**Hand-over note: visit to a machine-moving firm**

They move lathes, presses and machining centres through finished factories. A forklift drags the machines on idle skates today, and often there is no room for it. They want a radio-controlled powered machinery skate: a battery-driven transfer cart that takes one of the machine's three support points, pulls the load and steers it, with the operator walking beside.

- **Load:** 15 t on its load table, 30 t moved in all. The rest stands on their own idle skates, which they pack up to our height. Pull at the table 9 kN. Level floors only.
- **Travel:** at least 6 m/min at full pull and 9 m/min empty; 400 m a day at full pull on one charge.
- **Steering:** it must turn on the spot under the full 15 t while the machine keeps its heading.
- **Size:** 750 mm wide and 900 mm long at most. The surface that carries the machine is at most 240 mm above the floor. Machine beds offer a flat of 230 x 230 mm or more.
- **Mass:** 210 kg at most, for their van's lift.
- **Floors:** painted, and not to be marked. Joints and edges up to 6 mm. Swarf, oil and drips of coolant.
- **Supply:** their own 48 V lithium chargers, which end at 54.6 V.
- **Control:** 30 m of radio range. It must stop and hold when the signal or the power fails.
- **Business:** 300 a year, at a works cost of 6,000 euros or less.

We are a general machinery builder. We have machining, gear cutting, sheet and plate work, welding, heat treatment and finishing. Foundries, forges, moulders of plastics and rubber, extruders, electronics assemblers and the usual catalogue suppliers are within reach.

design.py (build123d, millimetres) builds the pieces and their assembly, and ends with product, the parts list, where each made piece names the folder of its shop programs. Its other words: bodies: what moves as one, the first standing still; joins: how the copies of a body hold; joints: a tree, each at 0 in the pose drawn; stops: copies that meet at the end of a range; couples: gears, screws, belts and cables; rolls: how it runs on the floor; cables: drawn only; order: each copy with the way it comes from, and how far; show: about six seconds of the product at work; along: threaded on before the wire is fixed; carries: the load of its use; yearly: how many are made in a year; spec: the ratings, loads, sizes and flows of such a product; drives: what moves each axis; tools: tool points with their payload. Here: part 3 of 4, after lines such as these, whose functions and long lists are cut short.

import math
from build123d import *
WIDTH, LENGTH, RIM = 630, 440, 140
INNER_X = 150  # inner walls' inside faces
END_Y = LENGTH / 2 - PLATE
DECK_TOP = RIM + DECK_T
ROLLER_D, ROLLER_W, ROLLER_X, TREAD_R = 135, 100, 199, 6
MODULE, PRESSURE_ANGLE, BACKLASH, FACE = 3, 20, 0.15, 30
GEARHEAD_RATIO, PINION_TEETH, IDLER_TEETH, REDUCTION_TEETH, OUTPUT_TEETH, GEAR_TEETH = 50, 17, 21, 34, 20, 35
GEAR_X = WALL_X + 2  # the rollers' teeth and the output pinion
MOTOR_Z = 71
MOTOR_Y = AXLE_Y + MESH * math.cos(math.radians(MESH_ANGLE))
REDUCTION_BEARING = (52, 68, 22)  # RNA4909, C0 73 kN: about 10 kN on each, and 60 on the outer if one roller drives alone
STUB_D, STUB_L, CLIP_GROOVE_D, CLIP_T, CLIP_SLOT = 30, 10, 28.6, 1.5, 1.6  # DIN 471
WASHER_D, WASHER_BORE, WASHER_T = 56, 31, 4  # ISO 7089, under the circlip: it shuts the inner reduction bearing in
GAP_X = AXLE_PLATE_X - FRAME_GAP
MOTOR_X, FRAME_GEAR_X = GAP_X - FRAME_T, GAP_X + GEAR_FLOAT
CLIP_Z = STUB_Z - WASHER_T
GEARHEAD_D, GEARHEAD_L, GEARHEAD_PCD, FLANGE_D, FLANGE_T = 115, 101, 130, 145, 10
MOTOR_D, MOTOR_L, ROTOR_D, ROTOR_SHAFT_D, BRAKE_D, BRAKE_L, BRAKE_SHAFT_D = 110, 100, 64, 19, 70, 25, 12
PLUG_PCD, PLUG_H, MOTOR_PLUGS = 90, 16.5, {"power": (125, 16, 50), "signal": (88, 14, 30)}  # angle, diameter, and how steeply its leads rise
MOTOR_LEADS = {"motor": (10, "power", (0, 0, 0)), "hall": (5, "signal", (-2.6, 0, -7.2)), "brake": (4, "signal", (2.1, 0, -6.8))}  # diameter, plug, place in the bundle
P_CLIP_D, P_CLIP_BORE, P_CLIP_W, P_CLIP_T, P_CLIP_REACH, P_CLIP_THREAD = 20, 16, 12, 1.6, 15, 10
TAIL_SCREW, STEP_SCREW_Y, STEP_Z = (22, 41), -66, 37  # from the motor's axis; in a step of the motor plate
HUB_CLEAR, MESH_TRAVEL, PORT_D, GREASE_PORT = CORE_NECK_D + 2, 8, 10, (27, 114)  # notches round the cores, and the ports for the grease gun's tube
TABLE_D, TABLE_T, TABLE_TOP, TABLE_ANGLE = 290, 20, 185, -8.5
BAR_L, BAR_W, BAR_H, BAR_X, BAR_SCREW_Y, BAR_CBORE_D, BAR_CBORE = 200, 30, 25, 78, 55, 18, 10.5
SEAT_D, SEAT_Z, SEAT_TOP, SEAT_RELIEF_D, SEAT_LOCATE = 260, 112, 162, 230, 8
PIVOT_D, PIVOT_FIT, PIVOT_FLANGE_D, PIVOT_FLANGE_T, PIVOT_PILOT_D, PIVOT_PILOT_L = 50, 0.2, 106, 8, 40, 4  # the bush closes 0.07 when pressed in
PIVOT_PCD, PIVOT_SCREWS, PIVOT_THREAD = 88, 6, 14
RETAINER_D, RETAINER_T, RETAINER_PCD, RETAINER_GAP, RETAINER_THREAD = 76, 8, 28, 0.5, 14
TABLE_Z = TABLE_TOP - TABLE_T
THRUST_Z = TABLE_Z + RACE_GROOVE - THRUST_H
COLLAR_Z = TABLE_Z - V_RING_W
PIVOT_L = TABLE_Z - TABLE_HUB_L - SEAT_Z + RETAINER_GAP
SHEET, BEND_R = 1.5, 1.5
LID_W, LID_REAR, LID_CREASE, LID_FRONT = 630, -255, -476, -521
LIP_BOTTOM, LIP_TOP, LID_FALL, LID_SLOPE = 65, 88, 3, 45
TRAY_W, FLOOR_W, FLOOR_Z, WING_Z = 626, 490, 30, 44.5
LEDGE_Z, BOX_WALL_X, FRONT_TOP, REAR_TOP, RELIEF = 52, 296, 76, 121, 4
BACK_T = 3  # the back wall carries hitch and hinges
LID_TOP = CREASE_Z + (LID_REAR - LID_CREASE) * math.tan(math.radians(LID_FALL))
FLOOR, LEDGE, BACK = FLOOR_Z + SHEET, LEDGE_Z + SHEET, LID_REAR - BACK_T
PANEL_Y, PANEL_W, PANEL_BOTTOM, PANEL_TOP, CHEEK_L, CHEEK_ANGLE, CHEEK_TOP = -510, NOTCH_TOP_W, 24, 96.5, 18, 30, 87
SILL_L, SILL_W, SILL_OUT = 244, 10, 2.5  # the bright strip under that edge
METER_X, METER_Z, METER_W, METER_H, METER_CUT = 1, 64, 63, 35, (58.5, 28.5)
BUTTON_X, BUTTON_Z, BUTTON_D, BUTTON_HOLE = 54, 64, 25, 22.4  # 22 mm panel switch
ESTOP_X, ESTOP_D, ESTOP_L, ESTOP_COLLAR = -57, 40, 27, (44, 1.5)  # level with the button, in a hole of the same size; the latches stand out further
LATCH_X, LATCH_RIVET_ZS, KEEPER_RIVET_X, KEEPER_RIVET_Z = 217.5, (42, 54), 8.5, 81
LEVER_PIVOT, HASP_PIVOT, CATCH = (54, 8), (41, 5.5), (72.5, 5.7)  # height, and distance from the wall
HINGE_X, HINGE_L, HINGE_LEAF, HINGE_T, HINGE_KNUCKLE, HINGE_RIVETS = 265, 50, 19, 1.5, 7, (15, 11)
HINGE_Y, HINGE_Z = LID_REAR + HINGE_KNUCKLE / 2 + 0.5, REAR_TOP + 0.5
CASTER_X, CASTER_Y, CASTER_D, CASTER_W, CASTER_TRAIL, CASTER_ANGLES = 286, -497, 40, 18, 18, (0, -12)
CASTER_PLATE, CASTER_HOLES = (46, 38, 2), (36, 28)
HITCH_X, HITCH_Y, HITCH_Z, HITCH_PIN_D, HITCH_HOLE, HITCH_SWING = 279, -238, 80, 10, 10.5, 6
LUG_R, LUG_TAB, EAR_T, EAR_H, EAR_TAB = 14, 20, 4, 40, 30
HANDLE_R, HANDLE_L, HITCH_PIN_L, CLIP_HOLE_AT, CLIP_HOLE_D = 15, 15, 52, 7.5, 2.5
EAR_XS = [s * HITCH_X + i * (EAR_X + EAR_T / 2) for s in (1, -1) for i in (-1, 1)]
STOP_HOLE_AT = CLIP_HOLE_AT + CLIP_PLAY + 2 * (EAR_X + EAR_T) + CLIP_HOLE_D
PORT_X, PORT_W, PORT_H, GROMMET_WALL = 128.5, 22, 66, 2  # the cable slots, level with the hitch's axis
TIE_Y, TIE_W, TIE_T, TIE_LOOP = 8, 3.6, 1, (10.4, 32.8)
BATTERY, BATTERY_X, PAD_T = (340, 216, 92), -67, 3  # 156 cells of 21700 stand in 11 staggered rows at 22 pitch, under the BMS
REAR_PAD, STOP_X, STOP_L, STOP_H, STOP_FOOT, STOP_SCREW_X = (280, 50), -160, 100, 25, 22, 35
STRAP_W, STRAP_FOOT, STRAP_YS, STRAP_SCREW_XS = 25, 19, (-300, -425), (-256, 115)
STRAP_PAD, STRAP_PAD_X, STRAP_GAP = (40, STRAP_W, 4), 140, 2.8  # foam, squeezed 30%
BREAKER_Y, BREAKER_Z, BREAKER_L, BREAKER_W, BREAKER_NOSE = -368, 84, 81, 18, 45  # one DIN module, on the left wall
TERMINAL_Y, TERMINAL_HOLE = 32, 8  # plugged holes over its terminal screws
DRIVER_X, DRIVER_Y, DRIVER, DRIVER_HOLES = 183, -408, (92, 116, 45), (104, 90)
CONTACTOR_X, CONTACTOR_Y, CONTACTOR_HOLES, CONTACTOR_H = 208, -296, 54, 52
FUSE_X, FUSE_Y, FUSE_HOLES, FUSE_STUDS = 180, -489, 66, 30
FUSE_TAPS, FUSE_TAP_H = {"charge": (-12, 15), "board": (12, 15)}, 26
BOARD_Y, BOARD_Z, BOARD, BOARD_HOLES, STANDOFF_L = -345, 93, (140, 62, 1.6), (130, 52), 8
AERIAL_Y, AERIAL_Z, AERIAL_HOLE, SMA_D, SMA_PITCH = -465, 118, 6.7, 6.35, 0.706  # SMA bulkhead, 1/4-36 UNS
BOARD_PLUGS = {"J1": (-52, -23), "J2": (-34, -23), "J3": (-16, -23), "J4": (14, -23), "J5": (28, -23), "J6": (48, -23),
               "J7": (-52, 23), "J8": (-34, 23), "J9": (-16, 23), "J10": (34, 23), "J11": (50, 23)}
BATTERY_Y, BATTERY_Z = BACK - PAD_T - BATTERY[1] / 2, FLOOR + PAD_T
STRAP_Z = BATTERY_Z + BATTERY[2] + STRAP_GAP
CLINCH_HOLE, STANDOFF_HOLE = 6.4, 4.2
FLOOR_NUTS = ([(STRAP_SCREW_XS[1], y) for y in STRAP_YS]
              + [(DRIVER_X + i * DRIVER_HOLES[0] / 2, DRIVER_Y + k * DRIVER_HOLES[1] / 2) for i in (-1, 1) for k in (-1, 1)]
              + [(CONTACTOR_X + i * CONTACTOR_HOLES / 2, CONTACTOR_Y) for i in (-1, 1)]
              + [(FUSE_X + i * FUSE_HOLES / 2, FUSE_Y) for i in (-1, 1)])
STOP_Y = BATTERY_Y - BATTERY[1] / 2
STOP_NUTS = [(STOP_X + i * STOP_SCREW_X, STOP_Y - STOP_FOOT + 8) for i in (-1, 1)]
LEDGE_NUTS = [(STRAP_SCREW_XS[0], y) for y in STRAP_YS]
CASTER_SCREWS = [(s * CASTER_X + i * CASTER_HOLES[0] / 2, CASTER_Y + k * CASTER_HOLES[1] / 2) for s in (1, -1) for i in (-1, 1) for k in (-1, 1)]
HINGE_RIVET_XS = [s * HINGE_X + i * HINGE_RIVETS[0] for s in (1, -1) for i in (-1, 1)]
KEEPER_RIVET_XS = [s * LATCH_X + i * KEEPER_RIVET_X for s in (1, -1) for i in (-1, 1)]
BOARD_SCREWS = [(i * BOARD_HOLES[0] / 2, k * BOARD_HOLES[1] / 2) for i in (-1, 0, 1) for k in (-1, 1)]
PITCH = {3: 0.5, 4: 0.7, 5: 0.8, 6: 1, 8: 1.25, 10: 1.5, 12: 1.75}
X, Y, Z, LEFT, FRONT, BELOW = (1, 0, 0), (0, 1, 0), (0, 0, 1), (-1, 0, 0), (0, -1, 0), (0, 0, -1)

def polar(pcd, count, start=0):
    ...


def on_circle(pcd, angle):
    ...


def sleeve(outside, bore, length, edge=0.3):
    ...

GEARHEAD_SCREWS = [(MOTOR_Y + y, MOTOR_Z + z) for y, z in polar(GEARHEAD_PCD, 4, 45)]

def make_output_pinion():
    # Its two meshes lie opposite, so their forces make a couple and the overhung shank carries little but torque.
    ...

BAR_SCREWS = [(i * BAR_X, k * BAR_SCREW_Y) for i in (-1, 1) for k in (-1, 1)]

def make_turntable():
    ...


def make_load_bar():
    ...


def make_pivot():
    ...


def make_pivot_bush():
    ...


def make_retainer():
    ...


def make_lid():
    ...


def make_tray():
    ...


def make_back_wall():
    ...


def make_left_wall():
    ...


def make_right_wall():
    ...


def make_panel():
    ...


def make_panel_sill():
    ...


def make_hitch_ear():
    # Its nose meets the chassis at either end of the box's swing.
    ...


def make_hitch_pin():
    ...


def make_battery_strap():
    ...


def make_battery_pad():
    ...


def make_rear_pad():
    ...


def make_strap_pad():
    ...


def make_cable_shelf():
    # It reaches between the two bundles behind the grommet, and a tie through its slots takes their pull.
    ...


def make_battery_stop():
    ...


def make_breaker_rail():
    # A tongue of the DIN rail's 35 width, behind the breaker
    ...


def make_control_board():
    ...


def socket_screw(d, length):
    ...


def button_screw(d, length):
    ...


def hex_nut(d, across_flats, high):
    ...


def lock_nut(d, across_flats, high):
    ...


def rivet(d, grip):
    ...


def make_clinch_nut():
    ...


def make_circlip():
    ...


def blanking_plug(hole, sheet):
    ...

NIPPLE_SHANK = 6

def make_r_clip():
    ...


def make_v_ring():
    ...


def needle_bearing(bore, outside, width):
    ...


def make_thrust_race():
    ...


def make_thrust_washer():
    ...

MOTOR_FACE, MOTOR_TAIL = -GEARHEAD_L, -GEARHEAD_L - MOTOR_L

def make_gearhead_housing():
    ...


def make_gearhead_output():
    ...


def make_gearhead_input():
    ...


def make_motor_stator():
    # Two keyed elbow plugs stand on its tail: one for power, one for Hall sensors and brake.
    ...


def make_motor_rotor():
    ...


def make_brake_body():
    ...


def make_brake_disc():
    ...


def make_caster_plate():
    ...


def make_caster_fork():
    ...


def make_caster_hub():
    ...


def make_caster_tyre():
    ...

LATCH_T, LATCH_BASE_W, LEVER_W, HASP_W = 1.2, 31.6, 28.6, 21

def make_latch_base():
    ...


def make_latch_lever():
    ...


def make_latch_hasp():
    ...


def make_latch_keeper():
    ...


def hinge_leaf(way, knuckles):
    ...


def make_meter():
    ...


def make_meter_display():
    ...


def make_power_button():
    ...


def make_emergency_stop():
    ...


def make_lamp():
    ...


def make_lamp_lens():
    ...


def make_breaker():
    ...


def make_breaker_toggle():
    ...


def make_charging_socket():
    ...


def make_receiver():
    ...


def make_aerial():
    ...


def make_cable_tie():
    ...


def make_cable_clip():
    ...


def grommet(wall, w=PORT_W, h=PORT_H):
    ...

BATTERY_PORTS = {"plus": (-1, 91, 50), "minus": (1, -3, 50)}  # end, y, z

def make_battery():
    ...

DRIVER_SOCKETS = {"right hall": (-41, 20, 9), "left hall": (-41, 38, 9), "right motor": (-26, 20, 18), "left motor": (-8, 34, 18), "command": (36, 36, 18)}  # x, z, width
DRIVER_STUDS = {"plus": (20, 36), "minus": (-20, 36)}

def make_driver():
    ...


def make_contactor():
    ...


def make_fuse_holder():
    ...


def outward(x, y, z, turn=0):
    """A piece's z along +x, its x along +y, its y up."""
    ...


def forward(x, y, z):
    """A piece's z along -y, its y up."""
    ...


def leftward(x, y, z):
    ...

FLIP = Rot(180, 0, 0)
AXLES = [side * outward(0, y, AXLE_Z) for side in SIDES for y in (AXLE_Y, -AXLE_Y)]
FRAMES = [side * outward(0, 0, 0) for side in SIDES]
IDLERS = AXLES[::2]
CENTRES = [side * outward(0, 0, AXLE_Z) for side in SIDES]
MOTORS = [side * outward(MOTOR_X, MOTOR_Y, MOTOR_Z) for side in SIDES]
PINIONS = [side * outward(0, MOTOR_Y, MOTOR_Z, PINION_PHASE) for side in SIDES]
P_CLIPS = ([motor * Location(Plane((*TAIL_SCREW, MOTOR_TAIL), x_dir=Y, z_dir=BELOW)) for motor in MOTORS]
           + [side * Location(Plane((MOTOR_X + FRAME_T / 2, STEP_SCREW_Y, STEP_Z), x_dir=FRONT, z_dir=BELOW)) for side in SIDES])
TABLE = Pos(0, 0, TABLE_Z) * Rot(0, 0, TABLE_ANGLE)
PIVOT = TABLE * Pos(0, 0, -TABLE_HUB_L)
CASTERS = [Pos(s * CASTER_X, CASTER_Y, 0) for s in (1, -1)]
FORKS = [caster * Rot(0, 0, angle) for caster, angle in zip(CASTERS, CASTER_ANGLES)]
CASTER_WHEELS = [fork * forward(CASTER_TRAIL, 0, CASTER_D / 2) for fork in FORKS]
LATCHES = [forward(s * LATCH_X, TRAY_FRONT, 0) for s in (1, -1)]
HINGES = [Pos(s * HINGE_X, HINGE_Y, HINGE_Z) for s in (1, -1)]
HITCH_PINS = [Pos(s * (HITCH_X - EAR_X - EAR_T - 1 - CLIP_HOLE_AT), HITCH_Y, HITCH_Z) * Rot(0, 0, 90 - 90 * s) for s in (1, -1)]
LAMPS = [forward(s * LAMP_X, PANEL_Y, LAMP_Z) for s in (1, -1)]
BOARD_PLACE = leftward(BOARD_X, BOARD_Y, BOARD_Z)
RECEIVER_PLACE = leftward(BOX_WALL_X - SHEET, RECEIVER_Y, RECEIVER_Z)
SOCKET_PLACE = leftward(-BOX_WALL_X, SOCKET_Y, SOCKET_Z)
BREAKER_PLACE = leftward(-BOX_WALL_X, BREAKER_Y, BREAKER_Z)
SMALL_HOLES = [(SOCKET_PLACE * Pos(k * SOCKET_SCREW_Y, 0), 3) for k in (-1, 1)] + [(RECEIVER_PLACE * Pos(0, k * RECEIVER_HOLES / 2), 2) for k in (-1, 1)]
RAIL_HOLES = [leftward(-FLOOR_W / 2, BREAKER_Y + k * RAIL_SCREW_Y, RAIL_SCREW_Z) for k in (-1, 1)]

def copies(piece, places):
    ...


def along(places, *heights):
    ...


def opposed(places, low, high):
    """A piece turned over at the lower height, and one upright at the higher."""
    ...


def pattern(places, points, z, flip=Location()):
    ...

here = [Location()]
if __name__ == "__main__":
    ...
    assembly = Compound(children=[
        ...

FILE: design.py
        *copies(needle_bearing(*REDUCTION_BEARING), opposed(CENTRES, GAP_X, INNER_X - REDUCTION_BEARING[2])),  # Reduction bearing
        *copies(make_output_pinion(), along(CENTRES, GEAR_X)),  # Output pinion
        *copies(sleeve(WASHER_D, WASHER_BORE, WASHER_T, 0), along(CENTRES, GEAR_X + CLIP_Z)),  # Output washer
        *copies(make_circlip(), along(CENTRES, GEAR_X + CLIP_Z - CLIP_T)),  # Output circlip
        *copies(make_gearhead_housing(), MOTORS),  # Gearhead housing
        *copies(make_gearhead_output(), along(PINIONS, MOTOR_X)),  # Gearhead output
        *copies(make_gearhead_input(), MOTORS),  # Gearhead input
        *copies(socket_screw(8, 75), pattern(FRAMES, GEARHEAD_SCREWS, MOTOR_X - FLANGE_T, FLIP)),  # Gearhead screw
        *copies(make_motor_stator(), MOTORS),  # Motor stator
        *copies(make_motor_rotor(), MOTORS),  # Motor rotor
        *copies(make_brake_body(), MOTORS),  # Brake body
        *copies(make_brake_disc(), MOTORS),  # Brake disc
        *copies(make_cable_clip(), P_CLIPS),  # Cable clip
        *copies(socket_screw(5, 10), along(P_CLIPS, P_CLIP_T)),  # Clip screw

        TABLE * make_turntable(),  # Turntable-1
        *copies(make_load_bar(), pattern([TABLE], [(-BAR_X, 0), (BAR_X, 0)], TABLE_T)),  # Load bar
        *copies(socket_screw(10, 25), pattern([TABLE], BAR_SCREWS, TABLE_T + BAR_H - BAR_CBORE)),  # Bar screw
        PIVOT * make_pivot(),  # Pivot-1
        *copies(socket_screw(8, 20), pattern([PIVOT], polar(PIVOT_PCD, PIVOT_SCREWS), -PIVOT_FLANGE_T, FLIP)),  # Pivot screw
        PIVOT * Pos(0, 0, -PIVOT_L - RETAINER_T) * make_retainer(),  # Retainer-1
        *copies(socket_screw(8, 20), pattern([PIVOT], polar(RETAINER_PCD, 3), -PIVOT_L - RETAINER_T, FLIP)),  # Retainer screw
        Pos(0, 0, SEAT_Z) * make_pivot_bush(),  # Pivot bush-1
        Pos(0, 0, THRUST_Z) * make_thrust_race(),  # Thrust bearing race-1
        Pos(0, 0, THRUST_Z) * make_thrust_washer(),  # Thrust bearing washer-1
        Pos(0, 0, COLLAR_Z) * make_v_ring(),  # Dust ring-1

        Location() * make_tray(),  # Tray-1
        forward(0, LID_REAR, 0) * make_back_wall(),  # Back wall-1
        outward(-BOX_WALL_X, 0, 0) * make_left_wall(),  # Left wall-1
        outward(BOX_WALL_X - SHEET, 0, 0) * make_right_wall(),  # Right wall-1
        Location() * make_panel(),  # Panel-1
        Pos(0, PANEL_Y - SILL_OUT + SILL_W / 2, PANEL_BOTTOM - SHEET) * make_panel_sill(),  # Panel sill-1
        Location() * make_lid(),  # Lid-1

        *copies(make_hitch_ear(), [outward(x - EAR_T / 2, HITCH_Y, HITCH_Z) for x in EAR_XS]),  # Hitch ear
        *copies(make_hitch_pin(), HITCH_PINS),  # Hitch pin
        *copies(make_r_clip(), [pin * Pos(CLIP_HOLE_AT, 0, 0) for pin in HITCH_PINS]),  # R-clip
        *copies(sleeve(CLIP_HOLE_D, 1.5, 16, 0), [pin * Pos(STOP_HOLE_AT, 0, -8) for pin in HITCH_PINS]),  # Stop pin
        forward(PORT_X, LID_REAR, HITCH_Z) * grommet(BACK_T),  # Box grommet-1
        Pos(PORT_X, BACK, HITCH_Z - BACK_T / 2) * make_cable_shelf(),  # Cable shelf-1
        forward(PORT_X, BACK - TIE_Y, HITCH_Z) * make_cable_tie(),  # Cable tie-1
        *copies(hinge_leaf(-1, [(-HINGE_L / 2, -10.1), (10.1, HINGE_L / 2)]), HINGES),  # Hinge fixed leaf
        *copies(hinge_leaf(1, [(-10, 10)]), HINGES),  # Hinge moving leaf
        *copies(rivet(4, BACK_T + HINGE_T), [forward(x, BACK, HINGE_Z - HINGE_RIVETS[1]) for x in HINGE_RIVET_XS]),  # Hinge rivet
        *copies(rivet(4, SHEET + HINGE_T), [forward(x, LID_REAR - SHEET, HINGE_Z + HINGE_RIVETS[1]) for x in HINGE_RIVET_XS]),  # Lid rivet
        *copies(make_latch_base(), LATCHES),  # Latch base
        *copies(make_latch_lever(), LATCHES),  # Latch lever
        *copies(make_latch_hasp(), LATCHES),  # Latch hasp
        *copies(make_latch_keeper(), LATCHES),  # Latch keeper
        *copies(rivet(3, SHEET + LATCH_T), pattern(LATCHES, [(0, z) for z in LATCH_RIVET_ZS], -SHEET, FLIP)),  # Latch rivet
        *copies(rivet(2.5, SHEET + LATCH_T), [forward(x, LID_FRONT - LATCH_T, KEEPER_RIVET_Z) for x in KEEPER_RIVET_XS]),  # Keeper rivet
        *copies(make_caster_plate(), CASTERS),  # Caster plate
        *copies(make_caster_fork(), FORKS),  # Caster fork
        *copies(make_caster_hub(), CASTER_WHEELS),  # Caster hub
        *copies(make_caster_tyre(), CASTER_WHEELS),  # Caster tyre
        *copies(button_screw(4, 10), pattern(here, CASTER_SCREWS, LEDGE)),  # Caster screw
        *copies(lock_nut(4, 7, 5), pattern(here, CASTER_SCREWS, LEDGE_Z - CASTER_PLATE[2], FLIP)),  # Caster nut

        forward(METER_X, PANEL_Y, METER_Z) * make_meter(),  # Battery meter-1
        forward(METER_X, PANEL_Y, METER_Z) * make_meter_display(),  # Meter display-1
        forward(BUTTON_X, PANEL_Y, BUTTON_Z) * make_power_button(),  # Power button-1
        forward(BUTTON_X, PANEL_Y + SHEET, BUTTON_Z) * FLIP * hex_nut(22, 25, 3),  # Button nut-1
        forward(ESTOP_X, PANEL_Y, BUTTON_Z) * make_emergency_stop(),  # Emergency stop-1
        forward(ESTOP_X, PANEL_Y, BUTTON_Z) * sleeve(ESTOP_COLLAR[0], BUTTON_HOLE, ESTOP_COLLAR[1]),  # Stop collar-1
        forward(ESTOP_X, PANEL_Y + SHEET, BUTTON_Z) * FLIP * hex_nut(22, 25, 3),  # Stop nut-1
        *copies(make_lamp(), LAMPS),  # Lamp
        *copies(make_lamp_lens(), LAMPS),  # Lamp lens
        *copies(hex_nut(10, 16, 5), pattern(LAMPS, [(0, 0)], -SHEET, FLIP)),  # Lamp nut
        BREAKER_PLACE * make_breaker(),  # Circuit breaker-1
        BREAKER_PLACE * make_breaker_toggle(),  # Breaker toggle-1
        *copies(blanking_plug(TERMINAL_HOLE, SHEET), pattern([BREAKER_PLACE], [(-TERMINAL_Y, 0), (TERMINAL_Y, 0)], 0)),  # Blanking plug
        outward(SHEET - FLOOR_W / 2, BREAKER_Y, 0) * make_breaker_rail(),  # Breaker rail-1
        *copies(button_screw(5, 6), pattern(RAIL_HOLES, [(0, 0)], -2 * SHEET, FLIP)),  # Rail screw
        SOCKET_PLACE * make_charging_socket(),  # Charging socket-1
        RECEIVER_PLACE * make_receiver(),  # Receiver-1
        *copies(button_screw(3, 10), [hole * Pos(0, 0, flange) for hole, flange in SMALL_HOLES]),  # Small screw
        *copies(lock_nut(3, 5.5, 4), [hole * Pos(0, 0, -SHEET) * FLIP for hole, _ in SMALL_HOLES]),  # Small nut
        outward(BOX_WALL_X, AERIAL_Y, AERIAL_Z) * make_aerial(),  # Aerial-1
        leftward(BOX_WALL_X - SHEET, AERIAL_Y, AERIAL_Z) * hex_nut(SMA_D, 8, 2),  # Aerial nut-1
        BOARD_PLACE * make_control_board(),  # Control board-1
        *copies(sleeve(STANDOFF_HOLE, 3, STANDOFF_L, 0), pattern([BOARD_PLACE], BOARD_SCREWS, -STANDOFF_L)),  # Standoff
        *copies(socket_screw(3, 6), pattern([BOARD_PLACE], BOARD_SCREWS, BOARD[2])),  # Board screw
        Pos(BATTERY_X, BATTERY_Y, FLOOR) * make_battery_pad(),  # Battery pad-1
        forward(BATTERY_X, BACK, BATTERY_Z + REAR_PAD[1] / 2 + 10) * make_rear_pad(),  # Rear pad-1
        Pos(STOP_X, STOP_Y, FLOOR) * make_battery_stop(),  # Battery stop-1
        Pos(BATTERY_X, BATTERY_Y, BATTERY_Z) * make_battery(),  # Battery-1
        *copies(make_battery_strap(), [Pos(0, y, 0) for y in STRAP_YS]),  # Battery strap
        *copies(make_strap_pad(), [Pos(BATTERY_X + i * STRAP_PAD_X, y, STRAP_Z - STRAP_PAD[2]) for y in STRAP_YS for i in (-1, 1)]),  # Strap pad
        *copies(button_screw(5, 6), pattern(here, FLOOR_NUTS[:2] + STOP_NUTS, FLOOR + SHEET) + pattern(here, LEDGE_NUTS, LEDGE + SHEET)),  # Strap screw
        Pos(DRIVER_X, DRIVER_Y, FLOOR) * make_driver(),  # Motor driver-1
        Pos(CONTACTOR_X, CONTACTOR_Y, FLOOR) * make_contactor(),  # Contactor-1
        Pos(FUSE_X, FUSE_Y, FLOOR) * make_fuse_holder(),  # Fuse holder-1
        *copies(socket_screw(5, 8), pattern(here, FLOOR_NUTS[2:], FLOOR + 4)),  # Floor screw
        *copies(make_clinch_nut(), pattern(here, FLOOR_NUTS + STOP_NUTS, FLOOR_Z, FLIP) + pattern(here, LEDGE_NUTS, LEDGE_Z, FLIP) + RAIL_HOLES),  # Clinch nut
    ])


# ---- The product
def each(piece, *numbers):
    return [f"{piece}-{k}" for k in numbers]


def share(piece, count, k):
    """The k-th run of so many copies."""
    return each(piece, *range((k - 1) * count + 1, k * count + 1))


def made(piece, material, finish, **more):
    return {piece: {"folder": piece.lower().replace(" ", "_"), "material": material, "finish": finish, **more}}


def male(d, pitch, start, end):
    return {"male": True, "d": d, "pitch": pitch, "from": [0, 0, start], "to": [0, 0, end]}


def unit(name, **parts):
    """The parts of one bought unit: finish, material, grams and threads of each."""
    return {piece.replace("_", " "): dict(zip(("bought", "finish", "material", "grams", "threads"), (name, *facts))) for piece, facts in parts.items()}


def put(names, way=None, travel=60, **more):
    return {"put": [names] if isinstance(names, str) else names, **({"from": list(way), "travel": travel} if way else {}), **more}


def at(place, *point):
    return tuple(round(v, 2) for v in (place * Pos(*point)).position)


def route(d, *runs):
    """Bodies, points and directions along straight runs, each a body and its corners, with bends of a little over three diameters' radius."""
    points = [(body, Vector(p)) for body, *places in runs for p in places]
    ways = [(b - a).normalized() for (_, a), (_, b) in zip(points, points[1:])]
    through = [(*points[0], ways[0])]
    for (body, corner), before, after in zip(points[1:], ways, ways[1:]):
        back = 3.2 * d * math.tan(math.radians(before.get_angle(after)) / 2)
        through += [(body, corner - before * back, before), (body, corner + after * back, after)] if back > 0.5 else [(body, corner, before)]
    return through + [(*points[-1], ways[-1])]


def beside(through, offset):
    """A route that keeps its place beside another through every bend."""
    side, moved = Vector(offset), []
    for (_, _, before), (body, point, after) in zip(through[:1] + through, through):
        mitre = (before + after).normalized()
        side -= mitre * 2 * side.dot(mitre)
        moved.append((body, point + side, after))
    return moved


def laid(d, colour, through):
    return {"d": d, "finish": f"{colour} rubber", "through": [[body, [round(v, 2) for v in p], [round(v, 3) for v in way]] for body, p, way in through]}


def cable(d, colour, *runs):
    return laid(d, colour, route(d, *runs))


def plug(name, out=0):
    return at(BOARD_PLACE, *BOARD_PLUGS[name], BOARD[2] + 8 + out)


def driver_socket(name, out=0):
    x, z, _ = DRIVER_SOCKETS[name]
    return DRIVER_X + x, DRIVER_Y + DRIVER[1] / 2 + 10 + out, FLOOR + z


def battery_port(name, out=0):
    end, y, z = BATTERY_PORTS[name]
    return BATTERY_X + end * (BATTERY[0] / 2 + 4 + out), BATTERY_Y + y, BATTERY_Z + z


def fuse_tap(name, up=0):
    return FUSE_X + FUSE_TAPS[name][0], FUSE_Y + FUSE_TAPS[name][1], FLOOR + FUSE_TAP_H + up


RED, PALE_GREEN, BRIGHT, STAINLESS = "#a01828 paint", "#cfe6a0 plastic", "zinc steel", "stainless steel"
S355, SS304, C45, S235 = "structural steel S355", "stainless steel 304", "steel C45", "mild steel S235"
GEAR_STEEL, BLACKENED = "case-hardening steel 16MnCr5", "blackened steel"
HANDS = ((1, "right", 1), (2, "left", -1))  # copy, name, and the sign of x
TAIL_THREAD = {"male": False, "d": 5, "pitch": PITCH[5], "from": [*TAIL_SCREW, MOTOR_TAIL], "to": [*TAIL_SCREW, MOTOR_TAIL + P_CLIP_THREAD]}

# Every screw in a tapped hole or clinch nut is set with medium thread locker.
pieces = {
    **made("Side wall", S355, RED), **made("Inner wall", S355, RED), **made("Front wall", S355, RED), **made("Rear wall", S355, RED),
    **made("Cross rib", "structural steel S690QL", RED), **made("Deck", S355, RED), **made("Bearing seat", S355, RED), **made("Hitch lug", S355, RED),
    **made("Gear guard", "steel DC01", RED), **made("Belly pan", "steel DC01", RED), **made("Axle keeper", S355, BRIGHT),
    **made("Tread", "rubber PU", PALE_GREEN),  # cast and heat-cured, 70 Shore D
    **made("Roller core", C45, BLACKENED), **made("Axle", "alloy steel 42CrMo4", BLACKENED),
    **made("Long spacer", S355, "steel"), **made("Short spacer", S355, BRIGHT),
    **made("Axle plate", S355, BLACKENED), **made("Motor plate", S355, BLACKENED), **made("Post", C45, BLACKENED),
    **made("Pinion", GEAR_STEEL, "steel"), **made("Idler", GEAR_STEEL, "steel"), **made("Idler pin", GEAR_STEEL, "steel"),
    **made("Reduction gear", GEAR_STEEL, "steel"), **made("Output pinion", GEAR_STEEL, "steel"),
    **made("Turntable", C45, BRIGHT), **made("Load bar", C45, BRIGHT), **made("Pivot", C45, BLACKENED),
    **made("Retainer", S355, BRIGHT), **made("Pivot bush", "phosphor bronze", "bronze"), **made("Hitch bush", "phosphor bronze", "bronze"),
    **made("Tray", SS304, STAINLESS), **made("Back wall", SS304, STAINLESS), **made("Left wall", SS304, STAINLESS), **made("Right wall", SS304, STAINLESS),
    **made("Panel", SS304, STAINLESS), **made("Lid", SS304, STAINLESS), **made("Hitch ear", SS304, STAINLESS), **made("Hitch pin", S235, BRIGHT),
    **made("Battery strap", SS304, STAINLESS), **made("Breaker rail", SS304, STAINLESS), **made("Battery pad", "rubber EPDM", "black rubber"),
    **made("Rear pad", "rubber EPDM", "black rubber"), **made("Battery stop", SS304, STAINLESS), **made("Control board", "FR4", "green plastic"),
    **made("Strap pad", "foam", "black foam"), **made("Cable shelf", SS304, STAINLESS), **made("Panel sill", SS304, STAINLESS),
    **{piece: {"bought": name} for piece, name in {
        "Guard screw": "ISO7380 M5x20", "Guard nut": "CLINCH M5", "Pan screw": "ISO7380 M6x12", "Keeper screw": "ISO4762 M8x16",
        "Axle bolt": "ISO4762 M12x180", "Post screw": "ISO4762 M8x65", "Gearhead screw": "ISO4762 M8x75", "Clip screw": "ISO4762 M5x10",
        "Pivot screw": "ISO4762 M8x20", "Retainer screw": "ISO4762 M8x20", "Caster screw": "ISO7380 M4x10",
        "Caster nut": "ISO10511 M4", "Rail screw": "ISO7380 M5x6", "Small screw": "ISO7380 M3x10", "Small nut": "ISO10511 M3",
        "Board screw": "ISO4762 M3x6", "Strap screw": "ISO7380 M5x6",
        "Floor screw": "ISO4762 M5x8", "Lamp nut": "ISO4035 M10"}.items()},
    # What is clinched into the box's 304 sheet is of the hardened kind, rated for sheet to 88 HRB or more.
    "Clinch nut": {"bought": "CLINCH M5", "finish": STAINLESS, "material": "hardened stainless steel"},
    "Standoff": {"bought": "STANDOFF M3x8", "finish": STAINLESS, "material": "hardened stainless steel"},
    "Bar screw": {"bought": "ISO4762 M10x25", "finish": BRIGHT},
    "Hinge rivet": {"bought": "RIVET 4x4.5", "finish": STAINLESS},
    "Lid rivet": {"bought": "RIVET 4x3", "finish": STAINLESS},
    "Latch rivet": {"bought": "RIVET 3x2.7", "finish": STAINLESS},
    "Keeper rivet": {"bought": "RIVET 2.5x2.7", "finish": STAINLESS},
    **unit("spring pin ISO 8752 2.5x16", Stop_pin=(STAINLESS, "spring steel", 0.4)),
    **unit("circlip DIN 471 30x1.5", Output_circlip=(BLACKENED, "spring steel", 3.3)),
    **unit("spring cotter R-clip DIN 11024 2 mm", **{"R-clip": (BRIGHT, "spring steel", 2)}),
    **unit("tapered roller bearing 32207 35x72x24.25", Roller_bearing_outer_ring=("steel", "steel", 160), Roller_bearing_inner_ring=("steel", "steel", 280)),
    **unit("lip seal DIN 3760 A 42x72x8", Roller_seal=("black rubber", "rubber NBR", 38)),
    **unit("shim ring DIN 988 35x45x1.3", Shim=("steel", "steel", 6.4)),
    **unit("plain washer 31x56x4", Output_washer=("steel", "steel", 54)),
    **unit("sealed needle roller bearing RNA4906-2RS 35x47x17", Pinion_bearing=("steel", "steel", 70)),
    **unit("needle roller and cage bearing K30x40x30", Idler_bearing=("steel", "steel", 74)),
    **unit("needle roller bearing RNA4909 52x68x22", Reduction_bearing=("steel", "steel", 182)),
    **unit("flush grease nipple DIN 3405 A M6", Grease_nipple=(BRIGHT, "steel", 2, [male(6, PITCH[6], 0, -NIPPLE_SHANK)])),
    **unit("thrust ball bearing 51136 180x225x34", Thrust_bearing_race=("steel", "steel", 1950), Thrust_bearing_washer=("steel", "steel", 1100)),
    **unit("V-ring seal VL-250", Dust_ring=("black rubber", "rubber NBR", 22)),
    **unit("brushless motor 48 V 1000 W with Hall sensors and thermistor, 3.2 N m at 3000 rpm, 9.6 N m peak, 4200 rpm top; "
           "on its planetary gearbox, frame 120, 50:1, 260 N m, 520 N m peak, splined shaft; flat spring-applied brake 48 V 20 W 4 N m",
           Gearhead_housing=("black paint", "steel", 4100), Gearhead_output=("steel", "steel", 1900), Gearhead_input=("steel", "steel", 180),
           Motor_stator=("aluminium", "aluminium", 3200, [TAIL_THREAD]), Motor_rotor=("steel", "steel", 1400),
           Brake_body=(BLACKENED, "steel", 550), Brake_disc=("dark grey plastic", "steel", 90)),
    **unit("oval rubber grommet 66x22 for 12 mm plate", Chassis_grommet=("black rubber", "rubber", 8)),
    **unit("rubber-lined P-clip DIN 3016 16x12", Cable_clip=(BRIGHT, "steel", 9)),
    **unit("rubber blanking plug 10 for 2 mm sheet", Guard_plug=("black rubber", "rubber NBR", 0.6)),
    **unit("cable tie 3.6x140", Cable_tie=("black plastic", "PA6", 0.6)),
    **unit("rubber blanking plug 8 for 1.5 mm sheet", Blanking_plug=("grey rubber", "rubber", 0.4)),
    **unit("oval rubber grommet 66x22 for 3 mm sheet", Box_grommet=("black rubber", "rubber", 5)),
    **unit("stainless friction torque hinge 50x38, 2 N m", Hinge_fixed_leaf=(STAINLESS, SS304, 20), Hinge_moving_leaf=(STAINLESS, SS304, 16)),
    **unit("stainless spring-loaded toggle latch with keeper, 70 long, 2 mm of draw", Latch_base=(STAINLESS, SS304, 10), Latch_lever=(STAINLESS, SS304, 11),
           Latch_hasp=(STAINLESS, SS304, 15), Latch_keeper=(STAINLESS, SS304, 4)),
    **unit("swivel castor 40 mm, 25 kg, plate 46x38", Caster_plate=(BRIGHT, "steel", 40), Caster_fork=(BRIGHT, "steel", 45),
           Caster_hub=("grey plastic", "PP", 8), Caster_tyre=("#e06a1c plastic", "TPU", 13)),
    **unit("battery meter 8 to 100 V with LCD and two keys", Battery_meter=("black plastic", "ABS", 18), Meter_display=("#46524e plastic", "glass", 2)),
    **unit("latching push switch 22 mm, stainless, 60 V 5 A", Power_button=(STAINLESS, SS304, 28, [male(22, 1, 0, -18)]),
           Button_nut=("steel", "brass", 5, [{"male": False, "d": 22, "pitch": 1, "from": [0, 0, 0], "to": [0, 0, 3]}])),
    **unit("latching emergency stop 22 mm, 26 deep, red 40 mm head with twist release, yellow collar, direct-opening contact 60 V DC 2 A",
           Emergency_stop=("red plastic", "PA6", 35, [male(22, 1, 0, -18)]), Stop_collar=("#f0c010 plastic", "PA6", 2),
           Stop_nut=("steel", "brass", 5, [{"male": False, "d": 22, "pitch": 1, "from": [0, 0, 0], "to": [0, 0, 3]}])),
    **unit("LED lamp 23 mm 12 V 1.5 W on an M10 stem", Lamp=("black paint", "aluminium", 14, [male(10, 1.5, 0, -14)]), Lamp_lens=("#e4e878 plastic", "PC", 1)),
    **unit("DC circuit breaker 1 pole 63 A 125 V, unpolarised, DIN rail", Circuit_breaker=("white plastic", "PA6", 110), Breaker_toggle=("red plastic", "PA6", 2)),
    **unit("keyed charging socket 60 V 15 A with flap", Charging_socket=("black plastic", "PA6", 20)),
    **unit("radio receiver 2.4 GHz 6 channels 5 V 0.5 W with failsafe and a monitored stop relay 60 V 2 A", Receiver=("black plastic", "ABS", 30)),
    **unit("elbow aerial 2.4 GHz on an SMA bulkhead", Aerial=("black plastic", "ABS", 12, [male(SMA_D, SMA_PITCH, 0, -9)]),
           Aerial_nut=("brass", "brass", 0.5, [{**male(SMA_D, SMA_PITCH, 0, 2), "male": False}])),
    **unit("lithium battery pack 13S12P 48 V 60 Ah with common-port protection BMS and thermistor, 60 A, 120 A peak", Battery=("#22262c plastic", "PVC", 14500)),
    **unit("dual-channel brushless motor driver 48 V 2 x 30 A, battery current limited to 2 x 45 A for 10 s, phase current to 75 A, "
           "with precharge input and ready relay 60 V 2 A", Motor_driver=("aluminium", "aluminium", 850)),
    **unit("DC contactor 100 A, coil 48 V 4 W", Contactor=("black plastic", "PA6", 190)),
    **unit("fuse holder block 58 V with MIDI fuse 80 A and blade fuses 20 A and 5 A", Fuse_holder=("black plastic", "PA6", 60)),
}


for clip in ("Output circlip", "R-clip", "Cable tie"):
    pieces[clip]["flexible"] = True


def roller_parts(k):
    return [f"Tread-{k}", f"Roller core-{k}", *share("Roller bearing outer ring", 2, k), *share("Roller seal", 2, k)]


bodies = {
    "chassis": ["Deck-1"],
    "turntable": ["Turntable-1", "Pivot-1", "Retainer-1", "Thrust bearing washer-1", *share("Load bar", 2, 1), *share("Bar screw", 4, 1),
                  *share("Pivot screw", PIVOT_SCREWS, 1), *share("Retainer screw", 3, 1)],
    "box": [copy for piece, count in {
        "Tray": 1, "Back wall": 1, "Left wall": 1, "Right wall": 1, "Panel": 1, "Panel sill": 1, "Hitch ear": 4, "Hitch pin": 2, "R-clip": 2, "Stop pin": 2, "Box grommet": 1, "Hinge fixed leaf": 2, "Hinge rivet": 4,
        "Latch base": 2, "Latch rivet": 4, "Caster plate": 2, "Caster screw": 8, "Caster nut": 8, "Battery meter": 1, "Meter display": 1, "Power button": 1,
        "Button nut": 1, "Emergency stop": 1, "Stop collar": 1, "Stop nut": 1, "Lamp": 2, "Lamp lens": 2, "Lamp nut": 2, "Circuit breaker": 1, "Breaker toggle": 1, "Blanking plug": 2, "Breaker rail": 1, "Rail screw": 2,
        "Charging socket": 1, "Receiver": 1, "Small screw": 4, "Small nut": 4, "Aerial": 1, "Aerial nut": 1, "Control board": 1, "Standoff": 6, "Board screw": 6,
        "Battery pad": 1, "Rear pad": 1, "Battery stop": 1, "Battery": 1, "Battery strap": 2, "Strap screw": 6, "Motor driver": 1, "Contactor": 1, "Fuse holder": 1, "Floor screw": 8,
        "Clinch nut": 16, "Strap pad": 4, "Cable shelf": 1, "Cable tie": 1}.items() for copy in share(piece, count, 1)],
    "lid": ["Lid-1", *share("Hinge moving leaf", 2, 1), *share("Lid rivet", 4, 1), *share("Latch keeper", 2, 1), *share("Keeper rivet", 4, 1)],
}

# The walls' tabs end flush in their slots, and are welded over from outside and dressed.
# MAG fillets on the chassis, TIG on the box; the tray's own corner seams are welded too, which a join can't say
joins = [[a, b, "weld"] for a, b in [
    *[(wall, end) for wall in each("Side wall", 1, 2) + each("Inner wall", 1, 2) for end in ("Front wall-1", "Rear wall-1")],
    *[(rib, wall) for rib in each("Cross rib", 1, 2) for wall in (*each("Inner wall", 1, 2), "Deck-1", "Bearing seat-1")],
    *[("Deck-1", plate) for plate in ("Front wall-1", "Rear wall-1", "Inner wall-1", "Inner wall-2", "Bearing seat-1")],
    *[(lug, "Front wall-1") for lug in each("Hitch lug", 1, 2)],
    *[(sheet, "Tray-1") for sheet in ("Back wall-1", "Left wall-1", "Right wall-1", "Panel-1")],
    *[(sheet, "Back wall-1") for sheet in ("Left wall-1", "Right wall-1", *share("Hitch ear", 4, 1), "Cable shelf-1")],
    ("Hitch ear-2", "Right wall-1"), ("Hitch ear-3", "Left wall-1"), ("Panel sill-1", "Panel-1")]]
joins += [["Pivot bush-1", "Bearing seat-1", "press"], ["Battery meter-1", "Panel-1", "snap"],
          *[[nut, "Tray-1", "press"] for nut in share("Clinch nut", 16, 1)], *[[post, "Right wall-1", "press"] for post in share("Standoff", 6, 1)],
          ["Chassis grommet-1", "Front wall-1", "snap"], ["Box grommet-1", "Back wall-1", "snap"], ["Cable tie-1", "Cable shelf-1", "tie"],
          *[[bung, "Left wall-1", "snap"] for bung in each("Blanking plug", 1, 2)], ["Dust ring-1", "Bearing seat-1", "press"],
          *[[f"R-clip-{k}", f"Hitch pin-{k}", "clamp"] for k in (1, 2)], *[[f"Stop pin-{k}", f"Hitch pin-{k}", "press"] for k in (1, 2)],
          *[[f"Hitch bush-{k}", f"Hitch lug-{k}", "press"] for k in (1, 2)], *[[f"Guard plug-{k}", f"Gear guard-{k}", "snap"] for k in (1, 2)],
          *[[pad, f"Battery strap-{k}", "glue"] for k in (1, 2) for pad in share("Strap pad", 2, k)],
          ["Battery pad-1", "Tray-1", "glue"], ["Rear pad-1", "Back wall-1", "glue"],  # the pads are self-adhesive
          *[[f"Lamp lens-{k}", f"Lamp-{k}", "glue"] for k in (1, 2)]]  # bonded by the lamp's maker
for k in range(1, 5):
    joins += [[f"Tread-{k}", f"Roller core-{k}", "overmould"],
              *[[ring, f"Roller core-{k}", "press"] for ring in share("Roller bearing outer ring", 2, k) + share("Roller seal", 2, k)]]

# The open lid leans on the deck's front edge.
DECK_EDGE = Vector(-LENGTH / 2 - HINGE_Y, DECK_TOP - HINGE_Z)
LID_OFFSET = (LID_TOP - HINGE_Z) * math.cos(math.radians(LID_FALL)) + (HINGE_Y - LID_REAR) * math.sin(math.radians(LID_FALL))
LID_OPEN = round(90 + LID_FALL - math.degrees(math.atan2(DECK_EDGE.Y, DECK_EDGE.X) - math.acos(LID_OFFSET / DECK_EDGE.length)), 1)
LEVER_OPEN, HASP_OPEN = 80, 70
RATED_TORQUE, PEAK_TORQUE = 490, 1470

joints = [
    {"name": "turntable", "type": "hinge", "on": "chassis", "moves": "turntable", "at": [0, 0, TABLE_Z], "axis": Z},
    # The box's casters follow humps and dips, until the ears meet the chassis.
    {"name": "hitch", "type": "hinge", "on": "chassis", "moves": "box", "at": [0, HITCH_Y, HITCH_Z], "axis": X, "range": [-HITCH_SWING, HITCH_SWING]},
    {"name": "lid", "type": "hinge", "on": "box", "moves": "lid", "at": [0, HINGE_Y, HINGE_Z], "axis": LEFT, "range": [0, LID_OPEN],
     "after": {f"{hand} {part}": angle for _, hand, _ in HANDS for part, angle in (("latch", LEVER_OPEN), ("hasp", HASP_OPEN))},
     "holds_by": ["Hinge fixed leaf-1", "Hinge moving leaf-1"]},
]
couples, drives, roller_steps, drive_steps = [], [], [], []
for k, hand, s in HANDS:
    near, far, out, inward = 2 * k - 1, 2 * k, (s, 0, 0), (-s, 0, 0)
    bodies |= {
        f"{hand} drive roller": roller_parts(near), f"{hand} second roller": roller_parts(far),
        f"{hand} output": [f"Output pinion-{k}", f"Reduction gear-{k}", f"Output washer-{k}", f"Output circlip-{k}"],
        f"{hand} idler": [f"Idler-{k}", f"Idler bearing-{k}"], f"{hand} pinion": [f"Pinion-{k}", f"Gearhead output-{k}"],
        f"{hand} rotor": [f"Motor rotor-{k}", f"Gearhead input-{k}", f"Brake disc-{k}"],
        f"{hand} caster fork": [f"Caster fork-{k}"], f"{hand} caster wheel": [f"Caster hub-{k}", f"Caster tyre-{k}"],
        f"{hand} latch lever": [f"Latch lever-{k}"], f"{hand} latch hasp": [f"Latch hasp-{k}"],
    }
    motor_rings, axle_rings = ([f"Pinion bearing-{n}", f"Reduction bearing-{n}"] for n in (near, far))
    joins += [*[[ring, f"Motor plate-{k}", "press"] for ring in motor_rings],
              *[[piece, f"Axle plate-{k}", "press"] for piece in (*axle_rings, f"Idler pin-{k}")],
              *[[nut, f"Gear guard-{k}", "press"] for nut in share("Guard nut", 2, k)]]
    joints += [{"name": f"{hand} {name}", "type": "hinge", "on": "chassis", "moves": f"{hand} {body}", "at": at(place, 0, 0, z), "axis": X} for name, body, place, z in (
        ("drive", "drive roller", AXLES[near - 1], ROLLER_X + ROLLER_W / 2), ("second roller", "second roller", AXLES[far - 1], ROLLER_X + ROLLER_W / 2),
        ("output", "output", CENTRES[k - 1], FRAME_GEAR_X + FACE / 2), ("idler", "idler", IDLERS[k - 1], FRAME_GEAR_X + FACE / 2),
        ("pinion", "pinion", PINIONS[k - 1], FRAME_GEAR_X + FACE / 2), ("rotor", "rotor", MOTORS[k - 1], MOTOR_FACE - MOTOR_L / 2))]
    joints += [
        {"name": f"{hand} caster swivel", "type": "hinge", "on": "box", "moves": f"{hand} caster fork", "at": at(CASTERS[k - 1], 0, 0, 45), "axis": Z},
        {"name": f"{hand} caster wheel", "type": "hinge", "on": f"{hand} caster fork", "moves": f"{hand} caster wheel", "at": at(CASTER_WHEELS[k - 1], 0, 0, 0),
         "axis": [*on_circle(2, CASTER_ANGLES[k - 1] - 90), 0]},
        # The lever stays shut over centre. As it lifts, the loose hasp rides up the keeper; from 75 degrees it clears the hook and swings away.
        {"name": f"{hand} latch", "type": "hinge", "on": "box", "moves": f"{hand} latch lever", "at": at(LATCHES[k - 1], 0, *LEVER_PIVOT), "axis": LEFT,
         "range": [0, LEVER_OPEN], "holds_by": "hand"},
        {"name": f"{hand} hasp", "type": "hinge", "on": f"{hand} latch lever", "moves": f"{hand} latch hasp", "at": at(LATCHES[k - 1], 0, *HASP_PIVOT), "axis": X,
         "range": [0, HASP_OPEN], "slack": True},
    ]
    couples += [
        {"follows": f"{hand} output", "drive": f"{hand} drive", "ratio": -GEAR_TEETH / OUTPUT_TEETH, "between": [f"Output pinion-{k}", f"Roller core-{near}"]},
        {"follows": f"{hand} second roller", "drive": f"{hand} output", "ratio": -OUTPUT_TEETH / GEAR_TEETH, "between": [f"Roller core-{far}", f"Output pinion-{k}"]},
        {"follows": f"{hand} idler", "drive": f"{hand} output", "ratio": -REDUCTION_TEETH / IDLER_TEETH, "between": [f"Idler-{k}", f"Reduction gear-{k}"]},
        {"follows": f"{hand} pinion", "drive": f"{hand} idler", "ratio": -IDLER_TEETH / PINION_TEETH, "between": [f"Pinion-{k}", f"Idler-{k}"]},
        {"follows": f"{hand} rotor", "drive": f"{hand} pinion", "ratio": GEARHEAD_RATIO, "between": [f"Gearhead input-{k}", f"Gearhead output-{k}"], "unit": True},
    ]
    # 3.2 and 9.6 N m x 175 x 0.88; the gearhead gives 150 and 450 N m of it. Rated torque turns 5 to 7 t on the spot; more is steered in arcs,
    # as a turn on the spot under 15 t takes 975 N m at a friction of 0.5, and the whole peak at 0.8.
    # The battery limit lets peak torque hold to 1,700 rpm, 4 m/min. Rated torque holds to 3,000 rpm; the 1,000 W run on to 4,200 rpm, 10 m/min.
    drives.append({"joint": f"{hand} drive", "by": [f"Motor stator-{k}", f"Motor rotor-{k}"], "rated": RATED_TORQUE, "peak": PEAK_TORQUE, "speed": 144, "brake": True})
    # Each roller is first clamped on a mandrel at the bolt's torque with the thickest shim, and its end float is read with a dial gauge.
    # The shim that leaves 0.02 to 0.12 of it goes in, and then the outer seal.
    for n in (near, far):
        inner, outer = ([f"Roller bearing outer ring-{m}", f"Roller bearing inner ring-{m}"] for m in (2 * n - 1, 2 * n))
        roller_steps.append({"group": f"roller {n}", "steps": [
            put(f"Roller core-{n}"), put(f"Tread-{n}", out, 120), put(inner, inward), put(f"Roller seal-{2 * n - 1}", inward, 20),
            put(f"Long spacer-{2 * n - 1}", out, 120), put(f"Shim-{n}", out, 120), put(f"Long spacer-{2 * n}", out, 120),
            put(outer, out), put(f"Roller seal-{2 * n}", out, 20), put(f"Short spacer-{n}", inward, 20)]})
    # The gear frame comes straight up from below with its gearmotor; each roller comes up beside the output pinion, and then moves into mesh.
    down, up = (0, 0, -170), (0, 0, 130)
    drive_steps += [
        {"group": f"{hand} motor plate", "steps": [put(f"Motor plate-{k}"), put(motor_rings, out, 30)]},
        {"group": f"{hand} gear frame", "steps": [
            put(f"Axle plate-{k}"), put([*axle_rings, f"Idler pin-{k}"], inward, 30), put(share("Post", 6, k), inward, 20),
            put(f"Idler bearing-{k}", inward), put(f"Idler-{k}", inward), put([f"Pinion-{k}", f"Reduction gear-{k}"], inward),
            put(f"@{hand} motor plate", inward), put(share("Post screw", 2, k), inward, 80), put(share("Grease nipple", 3, k), BELOW, 20),
            put([f"{part}-{k}" for part in ("Gearhead housing", "Gearhead output", "Gearhead input", "Motor stator", "Motor rotor", "Brake body", "Brake disc")], inward, 70),
            put(share("Gearhead screw", 4, k), inward, 250), put(f"Cable clip-{k}", inward, 30), put(f"Clip screw-{k}", inward, 40)]},
        put(f"@{hand} gear frame", path=[(-s * 1.5, 0, 0), down]), put(f"Output pinion-{k}", path=[(s * 100, 0, 0), down]),
        put(f"Output washer-{k}", path=[(-s * 12, 0, 0), down]), put(f"Output circlip-{k}", inward, 20),
        {"group": f"{hand} guard", "steps": [put(f"Gear guard-{k}"), put(f"Guard nut-{near}", (0, s, 0), 20), put(f"Guard nut-{far}", (0, -s, 0), 20),
                                              put(f"Guard plug-{k}", out, 20)]},
        put(f"@{hand} guard", path=[(s * 50, 0, 0), up]), put(f"Guard screw-{near}", (0, -s, 0), 30), put(f"Guard screw-{far}", (0, s, 0), 30),
        *[step for n, way in ((near, s), (far, -s)) for step in (
            put(f"@roller {n}", path=[(0, way * MESH_TRAVEL, 0), down]), put(f"Axle-{n}", out, 200), put(f"Axle bolt-{n}", out, 220))],
        put(f"Axle keeper-{k}", Z, 20), put(share("Keeper screw", 2, k), out, 30),
    ]

# The weldment is painted before the bush goes in, and lies upside down for all that comes from below
order = [
    put(each("Cross rib", 1, 2)), put("Inner wall-1", X), put("Inner wall-2", LEFT), put("Front wall-1", FRONT), put("Rear wall-1", Y),
    put("Side wall-1", X), put("Side wall-2", LEFT), put(each("Hitch lug", 1, 2), FRONT), put("Deck-1", Z), put("Bearing seat-1", Z),
    put("Pivot bush-1", Z), put("Hitch bush-1", X, 30), put("Hitch bush-2", LEFT, 30), put("Chassis grommet-1", FRONT, 30),
    *roller_steps, *drive_steps,
    put(["Thrust bearing race-1", "Thrust bearing washer-1"], Z), put("Dust ring-1", Z),
    {"group": "turntable", "steps": [put("Turntable-1"), put("Pivot-1", BELOW), put(share("Pivot screw", PIVOT_SCREWS, 1), BELOW)]},
    put("@turntable", Z, 80), put("Retainer-1", BELOW, 120), put(share("Retainer screw", 3, 1), BELOW, 120),
    put(each("Load bar", 1, 2), Z), put(share("Bar screw", 4, 1), Z),
    put(each("Cable clip", 3, 4), BELOW), put(each("Clip screw", 3, 4), BELOW), put("Belly pan-1", BELOW),
    put(each("Pan screw", 1, 2), FRONT, 30), put(each("Pan screw", 3, 4), Y, 30),
    {"group": "right wall", "steps": [put("Right wall-1"), put(share("Standoff", 6, 1), X, 20)]},
    *[{"group": f"strap {k}", "steps": [put(f"Battery strap-{k}"), put(share("Strap pad", 2, k), BELOW, 100)]} for k in (1, 2)],
    {"group": "lid", "steps": [
        put("Lid-1"), put(each("Latch keeper", 1, 2), FRONT, 20), put(share("Keeper rivet", 4, 1), FRONT, 20)]},

    {"group": "box", "steps": [
        put("Tray-1"), put(share("Clinch nut", 14, 1), BELOW, 20), put(each("Clinch nut", 15, 16), LEFT, 10),
        put("Back wall-1", Y, 20), put("Left wall-1", Z, 100), put("@right wall", Z, 100), put("Panel-1", Z, 80), put("Panel sill-1", BELOW, 20),
        put(share("Hitch ear", 4, 1), Y, 20), put("Cable shelf-1", FRONT, 20), put("Box grommet-1", Y, 20),
        *[put([f"Caster {part}-{k}" for part in ("plate", "fork", "hub", "tyre")], BELOW) for k in (1, 2)],
        put(each("Caster nut", 3, 4), X, 30), put(each("Caster nut", 5, 6), LEFT, 30), put(each("Caster nut", 1, 2), path=[(-12, 0, 0), (0, 0, -60)]),
        put(each("Caster nut", 7, 8), path=[(14, 0, 0), (0, 40, 0), (0, 0, -60)]), put(share("Caster screw", 8, 1), Z, 90),
        *[put([f"Latch {part}-{k}" for part in ("base", "lever", "hasp")], FRONT, 30) for k in (1, 2)], put(share("Latch rivet", 4, 1), Y, 20),
        put(["Battery meter-1", "Meter display-1"], FRONT, 30), put("Power button-1", FRONT, 40), put("Button nut-1", Y, 30),
        put(["Emergency stop-1", "Stop collar-1"], FRONT, 40), put("Stop nut-1", Y, 30),
        *[put([f"Lamp-{k}", f"Lamp lens-{k}"], FRONT, 30) for k in (1, 2)], put(each("Lamp nut", 1, 2), Y, 20),
        put(["Circuit breaker-1", "Breaker toggle-1"], X, 40), put("Breaker rail-1", X, 20), put(each("Rail screw", 1, 2), X, 20), put(each("Blanking plug", 1, 2), LEFT, 20),
        put("Charging socket-1", LEFT, 30), put("Receiver-1", LEFT, 30), put(each("Small screw", 1, 2), LEFT, 20),
        put(each("Small screw", 3, 4), path=[(-36, 0, 0), (0, 0, 100)]), *[put(share("Small nut", 2, k), X, 20) for k in (1, 2)],
        put("Aerial-1", X, 20), put("Aerial nut-1", LEFT, 20), put("Control board-1", LEFT, 30), put(share("Board screw", 6, 1), LEFT, 20),
        put(["Motor driver-1", "Contactor-1", "Fuse holder-1"], Z, 120), put(share("Floor screw", 8, 1), Z, 120),
        put("Battery pad-1", Z, 120), put("Rear pad-1", FRONT, 20), put("Battery-1", Z, 120), put("Battery stop-1", Z, 120),
        *[put(f"@strap {k}", Z, 120) for k in (1, 2)], put(share("Strap screw", 6, 1), Z, 120),
        put("@lid", Z, 80), *[put([f"Hinge fixed leaf-{k}", f"Hinge moving leaf-{k}"], Y, 20) for k in (1, 2)],
        put(share("Hinge rivet", 4, 1) + share("Lid rivet", 4, 1), Y, 20)]},
    *[{"group": f"{hand} hitch pin", "steps": [put(f"Hitch pin-{k}"), put(f"Stop pin-{k}", Z, 50)]} for k, hand, _ in HANDS],
    put("@box", FRONT), put("@right hitch pin", X), put("@left hitch pin", LEFT), put(each("R-clip", 1, 2), Z, 80),
    put("Cable tie-1", in_place="tied"),
]

# Supply rails
#   48 V, 60 A (90 A for 10 s): battery, breaker, 80 A fuse, contactor, driver, back to the battery; 10 mm2.
#     The driver limits each channel's draw to 45 A, and to 30 A after 10 s, by giving up speed: with brakes and board 92 A, where the BMS allows 120.
#   48 V, 15 A: the socket charges through the block's 20 A fuse, the breaker and the pack's BMS, on 2.5 mm2; its return goes to the driver's minus stud.
#   48 V, 2 A: from the block's 5 A fuse to the board's J1, through the power button and the emergency stop (J4); the meter (J5) reads this rail.
#   12 V, 0.5 A, and 5 V, 0.1 A: converter and regulator on the board, for the lamps (J10, J11), the processor and the receiver (J6).
# Each motor: 3 x 4 mm2 for 25 A (75 A for 10 s) and a lead for Hall sensors and thermistor, plugged at the motor and at its channel of the driver.
# Each brake: a two-core lead from the motor's signal plug to its own output (J7 left, J8 right). Coil (J2), button, meter and lamps have two-core leads too.
# One more runs from the button to the emergency stop, and puts its contact in series with the button's.
# Stop: the contactor's coil and both brakes are fed through four contacts in series, none of them worked by the processor: the power button and the emergency stop (J4),
# the receiver's stop relay (J6), which opens on the transmitter's stop button or on loss of signal, and the driver's ready relay (J3).
# Plugs: a lead fits no socket with another pin-out. JST VH: supply 2 ways, button 3. XH: coil and brakes 2, meter 3, driver 7, receiver 8. PH: lamps 2.
# Precharge: a resistor behind the stop relay fills the driver's capacitors through J3; the ready relay closes once they are full, and opens on any fault.
BREAKER_IN, BREAKER_OUT = (at(BREAKER_PLACE, s * (BREAKER_L / 2 - 3), 0, -30) for s in (-1, 1))
STUD_Z, LANE_Y = FLOOR + CONTACTOR_H + 6, STOP_Y - 8
MINUS_X, MINUS_Y = DRIVER_X + DRIVER_STUDS["minus"][0], DRIVER_Y + DRIVER_STUDS["minus"][1]

# The bundles follow their power leads. Between its last clip and the tie each lies in an S, and slides in both grommets:
# that gives 8 mm or more of slack, of which the hitch's swing takes 2.
OFF_CENTRE, OFF_SHELF = 2.5, 11.2  # the power lead's place in a clip, and beside the shelf's middle
TAIL_X, TAIL_Y, TAIL_Z = P_CLIP_D / 2 - MOTOR_X - MOTOR_TAIL, MOTOR_Y + TAIL_SCREW[0], MOTOR_Z + TAIL_SCREW[1] + P_CLIP_REACH + OFF_CENTRE
PAN_LANE_X, PAN_LANE_Y, PAN_LANE_Z, DROP_Y = 60, P_CLIP_REACH - STEP_SCREW_Y, STEP_Z - P_CLIP_D / 2 - OFF_CENTRE, END_Y - 8.5
BUNDLES = {
    "left": [(TAIL_X, -TAIL_Y, TAIL_Z), (TAIL_X, -188, TAIL_Z), (PORT_X, -206, HITCH_Z + OFF_SHELF)],
    # round its own brake, across under both ribs, and under the left motor's brake
    "right": [(-TAIL_X, TAIL_Y, TAIL_Z), (-TAIL_X, DROP_Y, TAIL_Z),
              *[(x, y, PAN_LANE_Z) for x, y in ((-TAIL_X, DROP_Y), (-TAIL_X, PAN_LANE_Y), (-PAN_LANE_X, PAN_LANE_Y), (PAN_LANE_X, -PAN_LANE_Y), (TAIL_X, -PAN_LANE_Y), (TAIL_X, -180))],
              (PORT_X, -196, HITCH_Z - OFF_SHELF)],
}


def motor_lead(hand, name, colour, parts_at, *in_box):
    """From the motor's plug into its bundle, with that through clips, grommets and tie, and from this y on alone to its plug in the box."""
    d, socket, place = MOTOR_LEADS[name]
    angle, socket_d, rise = MOTOR_PLUGS[socket]
    level = BUNDLES[hand][-1][2]
    bundled = beside(route(MOTOR_LEADS["motor"][0], ("chassis", *BUNDLES[hand]), ("box", (PORT_X, LID_REAR + 3, level), (PORT_X, BACK - TIE_Y, level))), place)
    (_, clip, way), (_, tie, _) = bundled[0], bundled[-1]
    u, v = on_circle(PLUG_PCD, angle)
    centre = Vector(clip.X, way.Y * (MOTOR_Y + u), MOTOR_Z + v)
    slope = way * math.cos(math.radians(rise)) + Vector(Z) * math.sin(math.radians(rise))
    from_motor = route(d, ("chassis", centre + slope * socket_d / 2, centre + slope * (clip.Z - centre.Z) / slope.Z, clip))
    return laid(d, colour, from_motor[:-1] + bundled + route(d, ("box", tie, (tie.X, parts_at, tie.Z), *in_box))[1:])


cables = [
    motor_lead("left", "motor", "black", -290, driver_socket("left motor", 21), driver_socket("left motor")),
    motor_lead("left", "hall", "grey", -300, driver_socket("left hall", 14), driver_socket("left hall")),
    motor_lead("left", "brake", "black", -283, (165, -283, 84), (185, -283, 118), plug("J7", 30), plug("J7")),
    motor_lead("right", "motor", "black", -286, driver_socket("right motor", 20), driver_socket("right motor")),
    motor_lead("right", "hall", "grey", -300, driver_socket("right hall", 14), driver_socket("right hall")),
    motor_lead("right", "brake", "black", -283, (167, -283, 76), (187, -283, 110), plug("J8", 30), plug("J8")),
    cable(7, "red", ("box", battery_port("plus"), battery_port("plus", 25), BREAKER_IN)),
    cable(7, "red", ("box", BREAKER_OUT, (BREAKER_OUT[0], -428, BREAKER_Z), (BREAKER_OUT[0], FUSE_Y, 66), (-225, FUSE_Y, 66), (-190, FUSE_Y, 42), (100, FUSE_Y, 42), (130, FUSE_Y, 50),
                     (FUSE_X - FUSE_STUDS / 2 - 5.5, FUSE_Y, 50))),
    cable(7, "red", ("box", (FUSE_X + FUSE_STUDS / 2 + 5.5, FUSE_Y, 50), (232, FUSE_Y, 50), (232, FUSE_Y, 98), (CONTACTOR_X + 11, -340, STUD_Z), (CONTACTOR_X + 11, CONTACTOR_Y - 5.5, STUD_Z))),
    cable(7, "red", ("box", (CONTACTOR_X - 11, CONTACTOR_Y - 5.5, STUD_Z), (DRIVER_X + DRIVER_STUDS["plus"][0], DRIVER_Y + DRIVER_STUDS["plus"][1] + 7, STUD_Z - 5))),
    cable(7, "black", ("box", (MINUS_X - 7, MINUS_Y, STUD_Z - 5), battery_port("minus"))),
    cable(4, "red", ("box", at(SOCKET_PLACE, -5, 0, -16), at(SOCKET_PLACE, -5, 10, -45), (-250, FUSE_Y, 98), (FUSE_X - 50, FUSE_Y, 98), fuse_tap("charge", 34), fuse_tap("charge"))),
    cable(4, "black", ("box", at(SOCKET_PLACE, 5, 0, -16), at(SOCKET_PLACE, 5, 5, -45), (-250, FUSE_Y, 93), (140, FUSE_Y, 93), (MINUS_X, -450, STUD_Z), (MINUS_X, MINUS_Y - 7, STUD_Z - 5))),
    cable(2, "red", ("box", fuse_tap("board"), fuse_tap("board", 28), (241, -440, 85), (241, -310, 85), plug("J1", 18), plug("J1"))),
    cable(2, "black", ("box", (MINUS_X, MINUS_Y, FLOOR + DRIVER[2] + 12), (163, -372, 104), (250, -320, 104), plug("J1", 12), plug("J1"))),
    cable(3, "black", ("box", (CONTACTOR_X, CONTACTOR_Y - 25, FLOOR + 20), (CONTACTOR_X, -333, FLOOR + 20), (236, -330, 58), plug("J2", 16), plug("J2"))),
    cable(5, "grey", ("box", driver_socket("command"), driver_socket("command", 22), plug("J3", 20), plug("J3"))),
    cable(3, "black", ("box", (BUTTON_X + 9, PANEL_Y + 22, BUTTON_Z), (120, PANEL_Y + 22, BUTTON_Z), (150, LANE_Y, BUTTON_Z), (248, LANE_Y, BUTTON_Z), plug("J4", 30), plug("J4"))),
    cable(3, "black", ("box", (ESTOP_X + 9, PANEL_Y + 22, BUTTON_Z), (BUTTON_X - 9, PANEL_Y + 22, BUTTON_Z))),
    cable(3, "black", ("box", (METER_X + 4, PANEL_Y + 16, METER_Z), (20, PANEL_Y + 16, METER_Z), (38, LANE_Y, 80), (254, LANE_Y, 80), plug("J5", 24), plug("J5"))),
    cable(3, "black", ("box", at(LAMPS[0], 0, 0, -14), at(LAMPS[0], 0, 0, -26), (130, LANE_Y - 3, 108), (248, LANE_Y + 3, 108), plug("J10", 30), plug("J10"))),
    cable(3, "black", ("box", at(LAMPS[1], 0, 0, -14), at(LAMPS[1], 0, 0, -28), (-55, LANE_Y, 113), (256, LANE_Y, 113), plug("J11", 22), plug("J11"))),
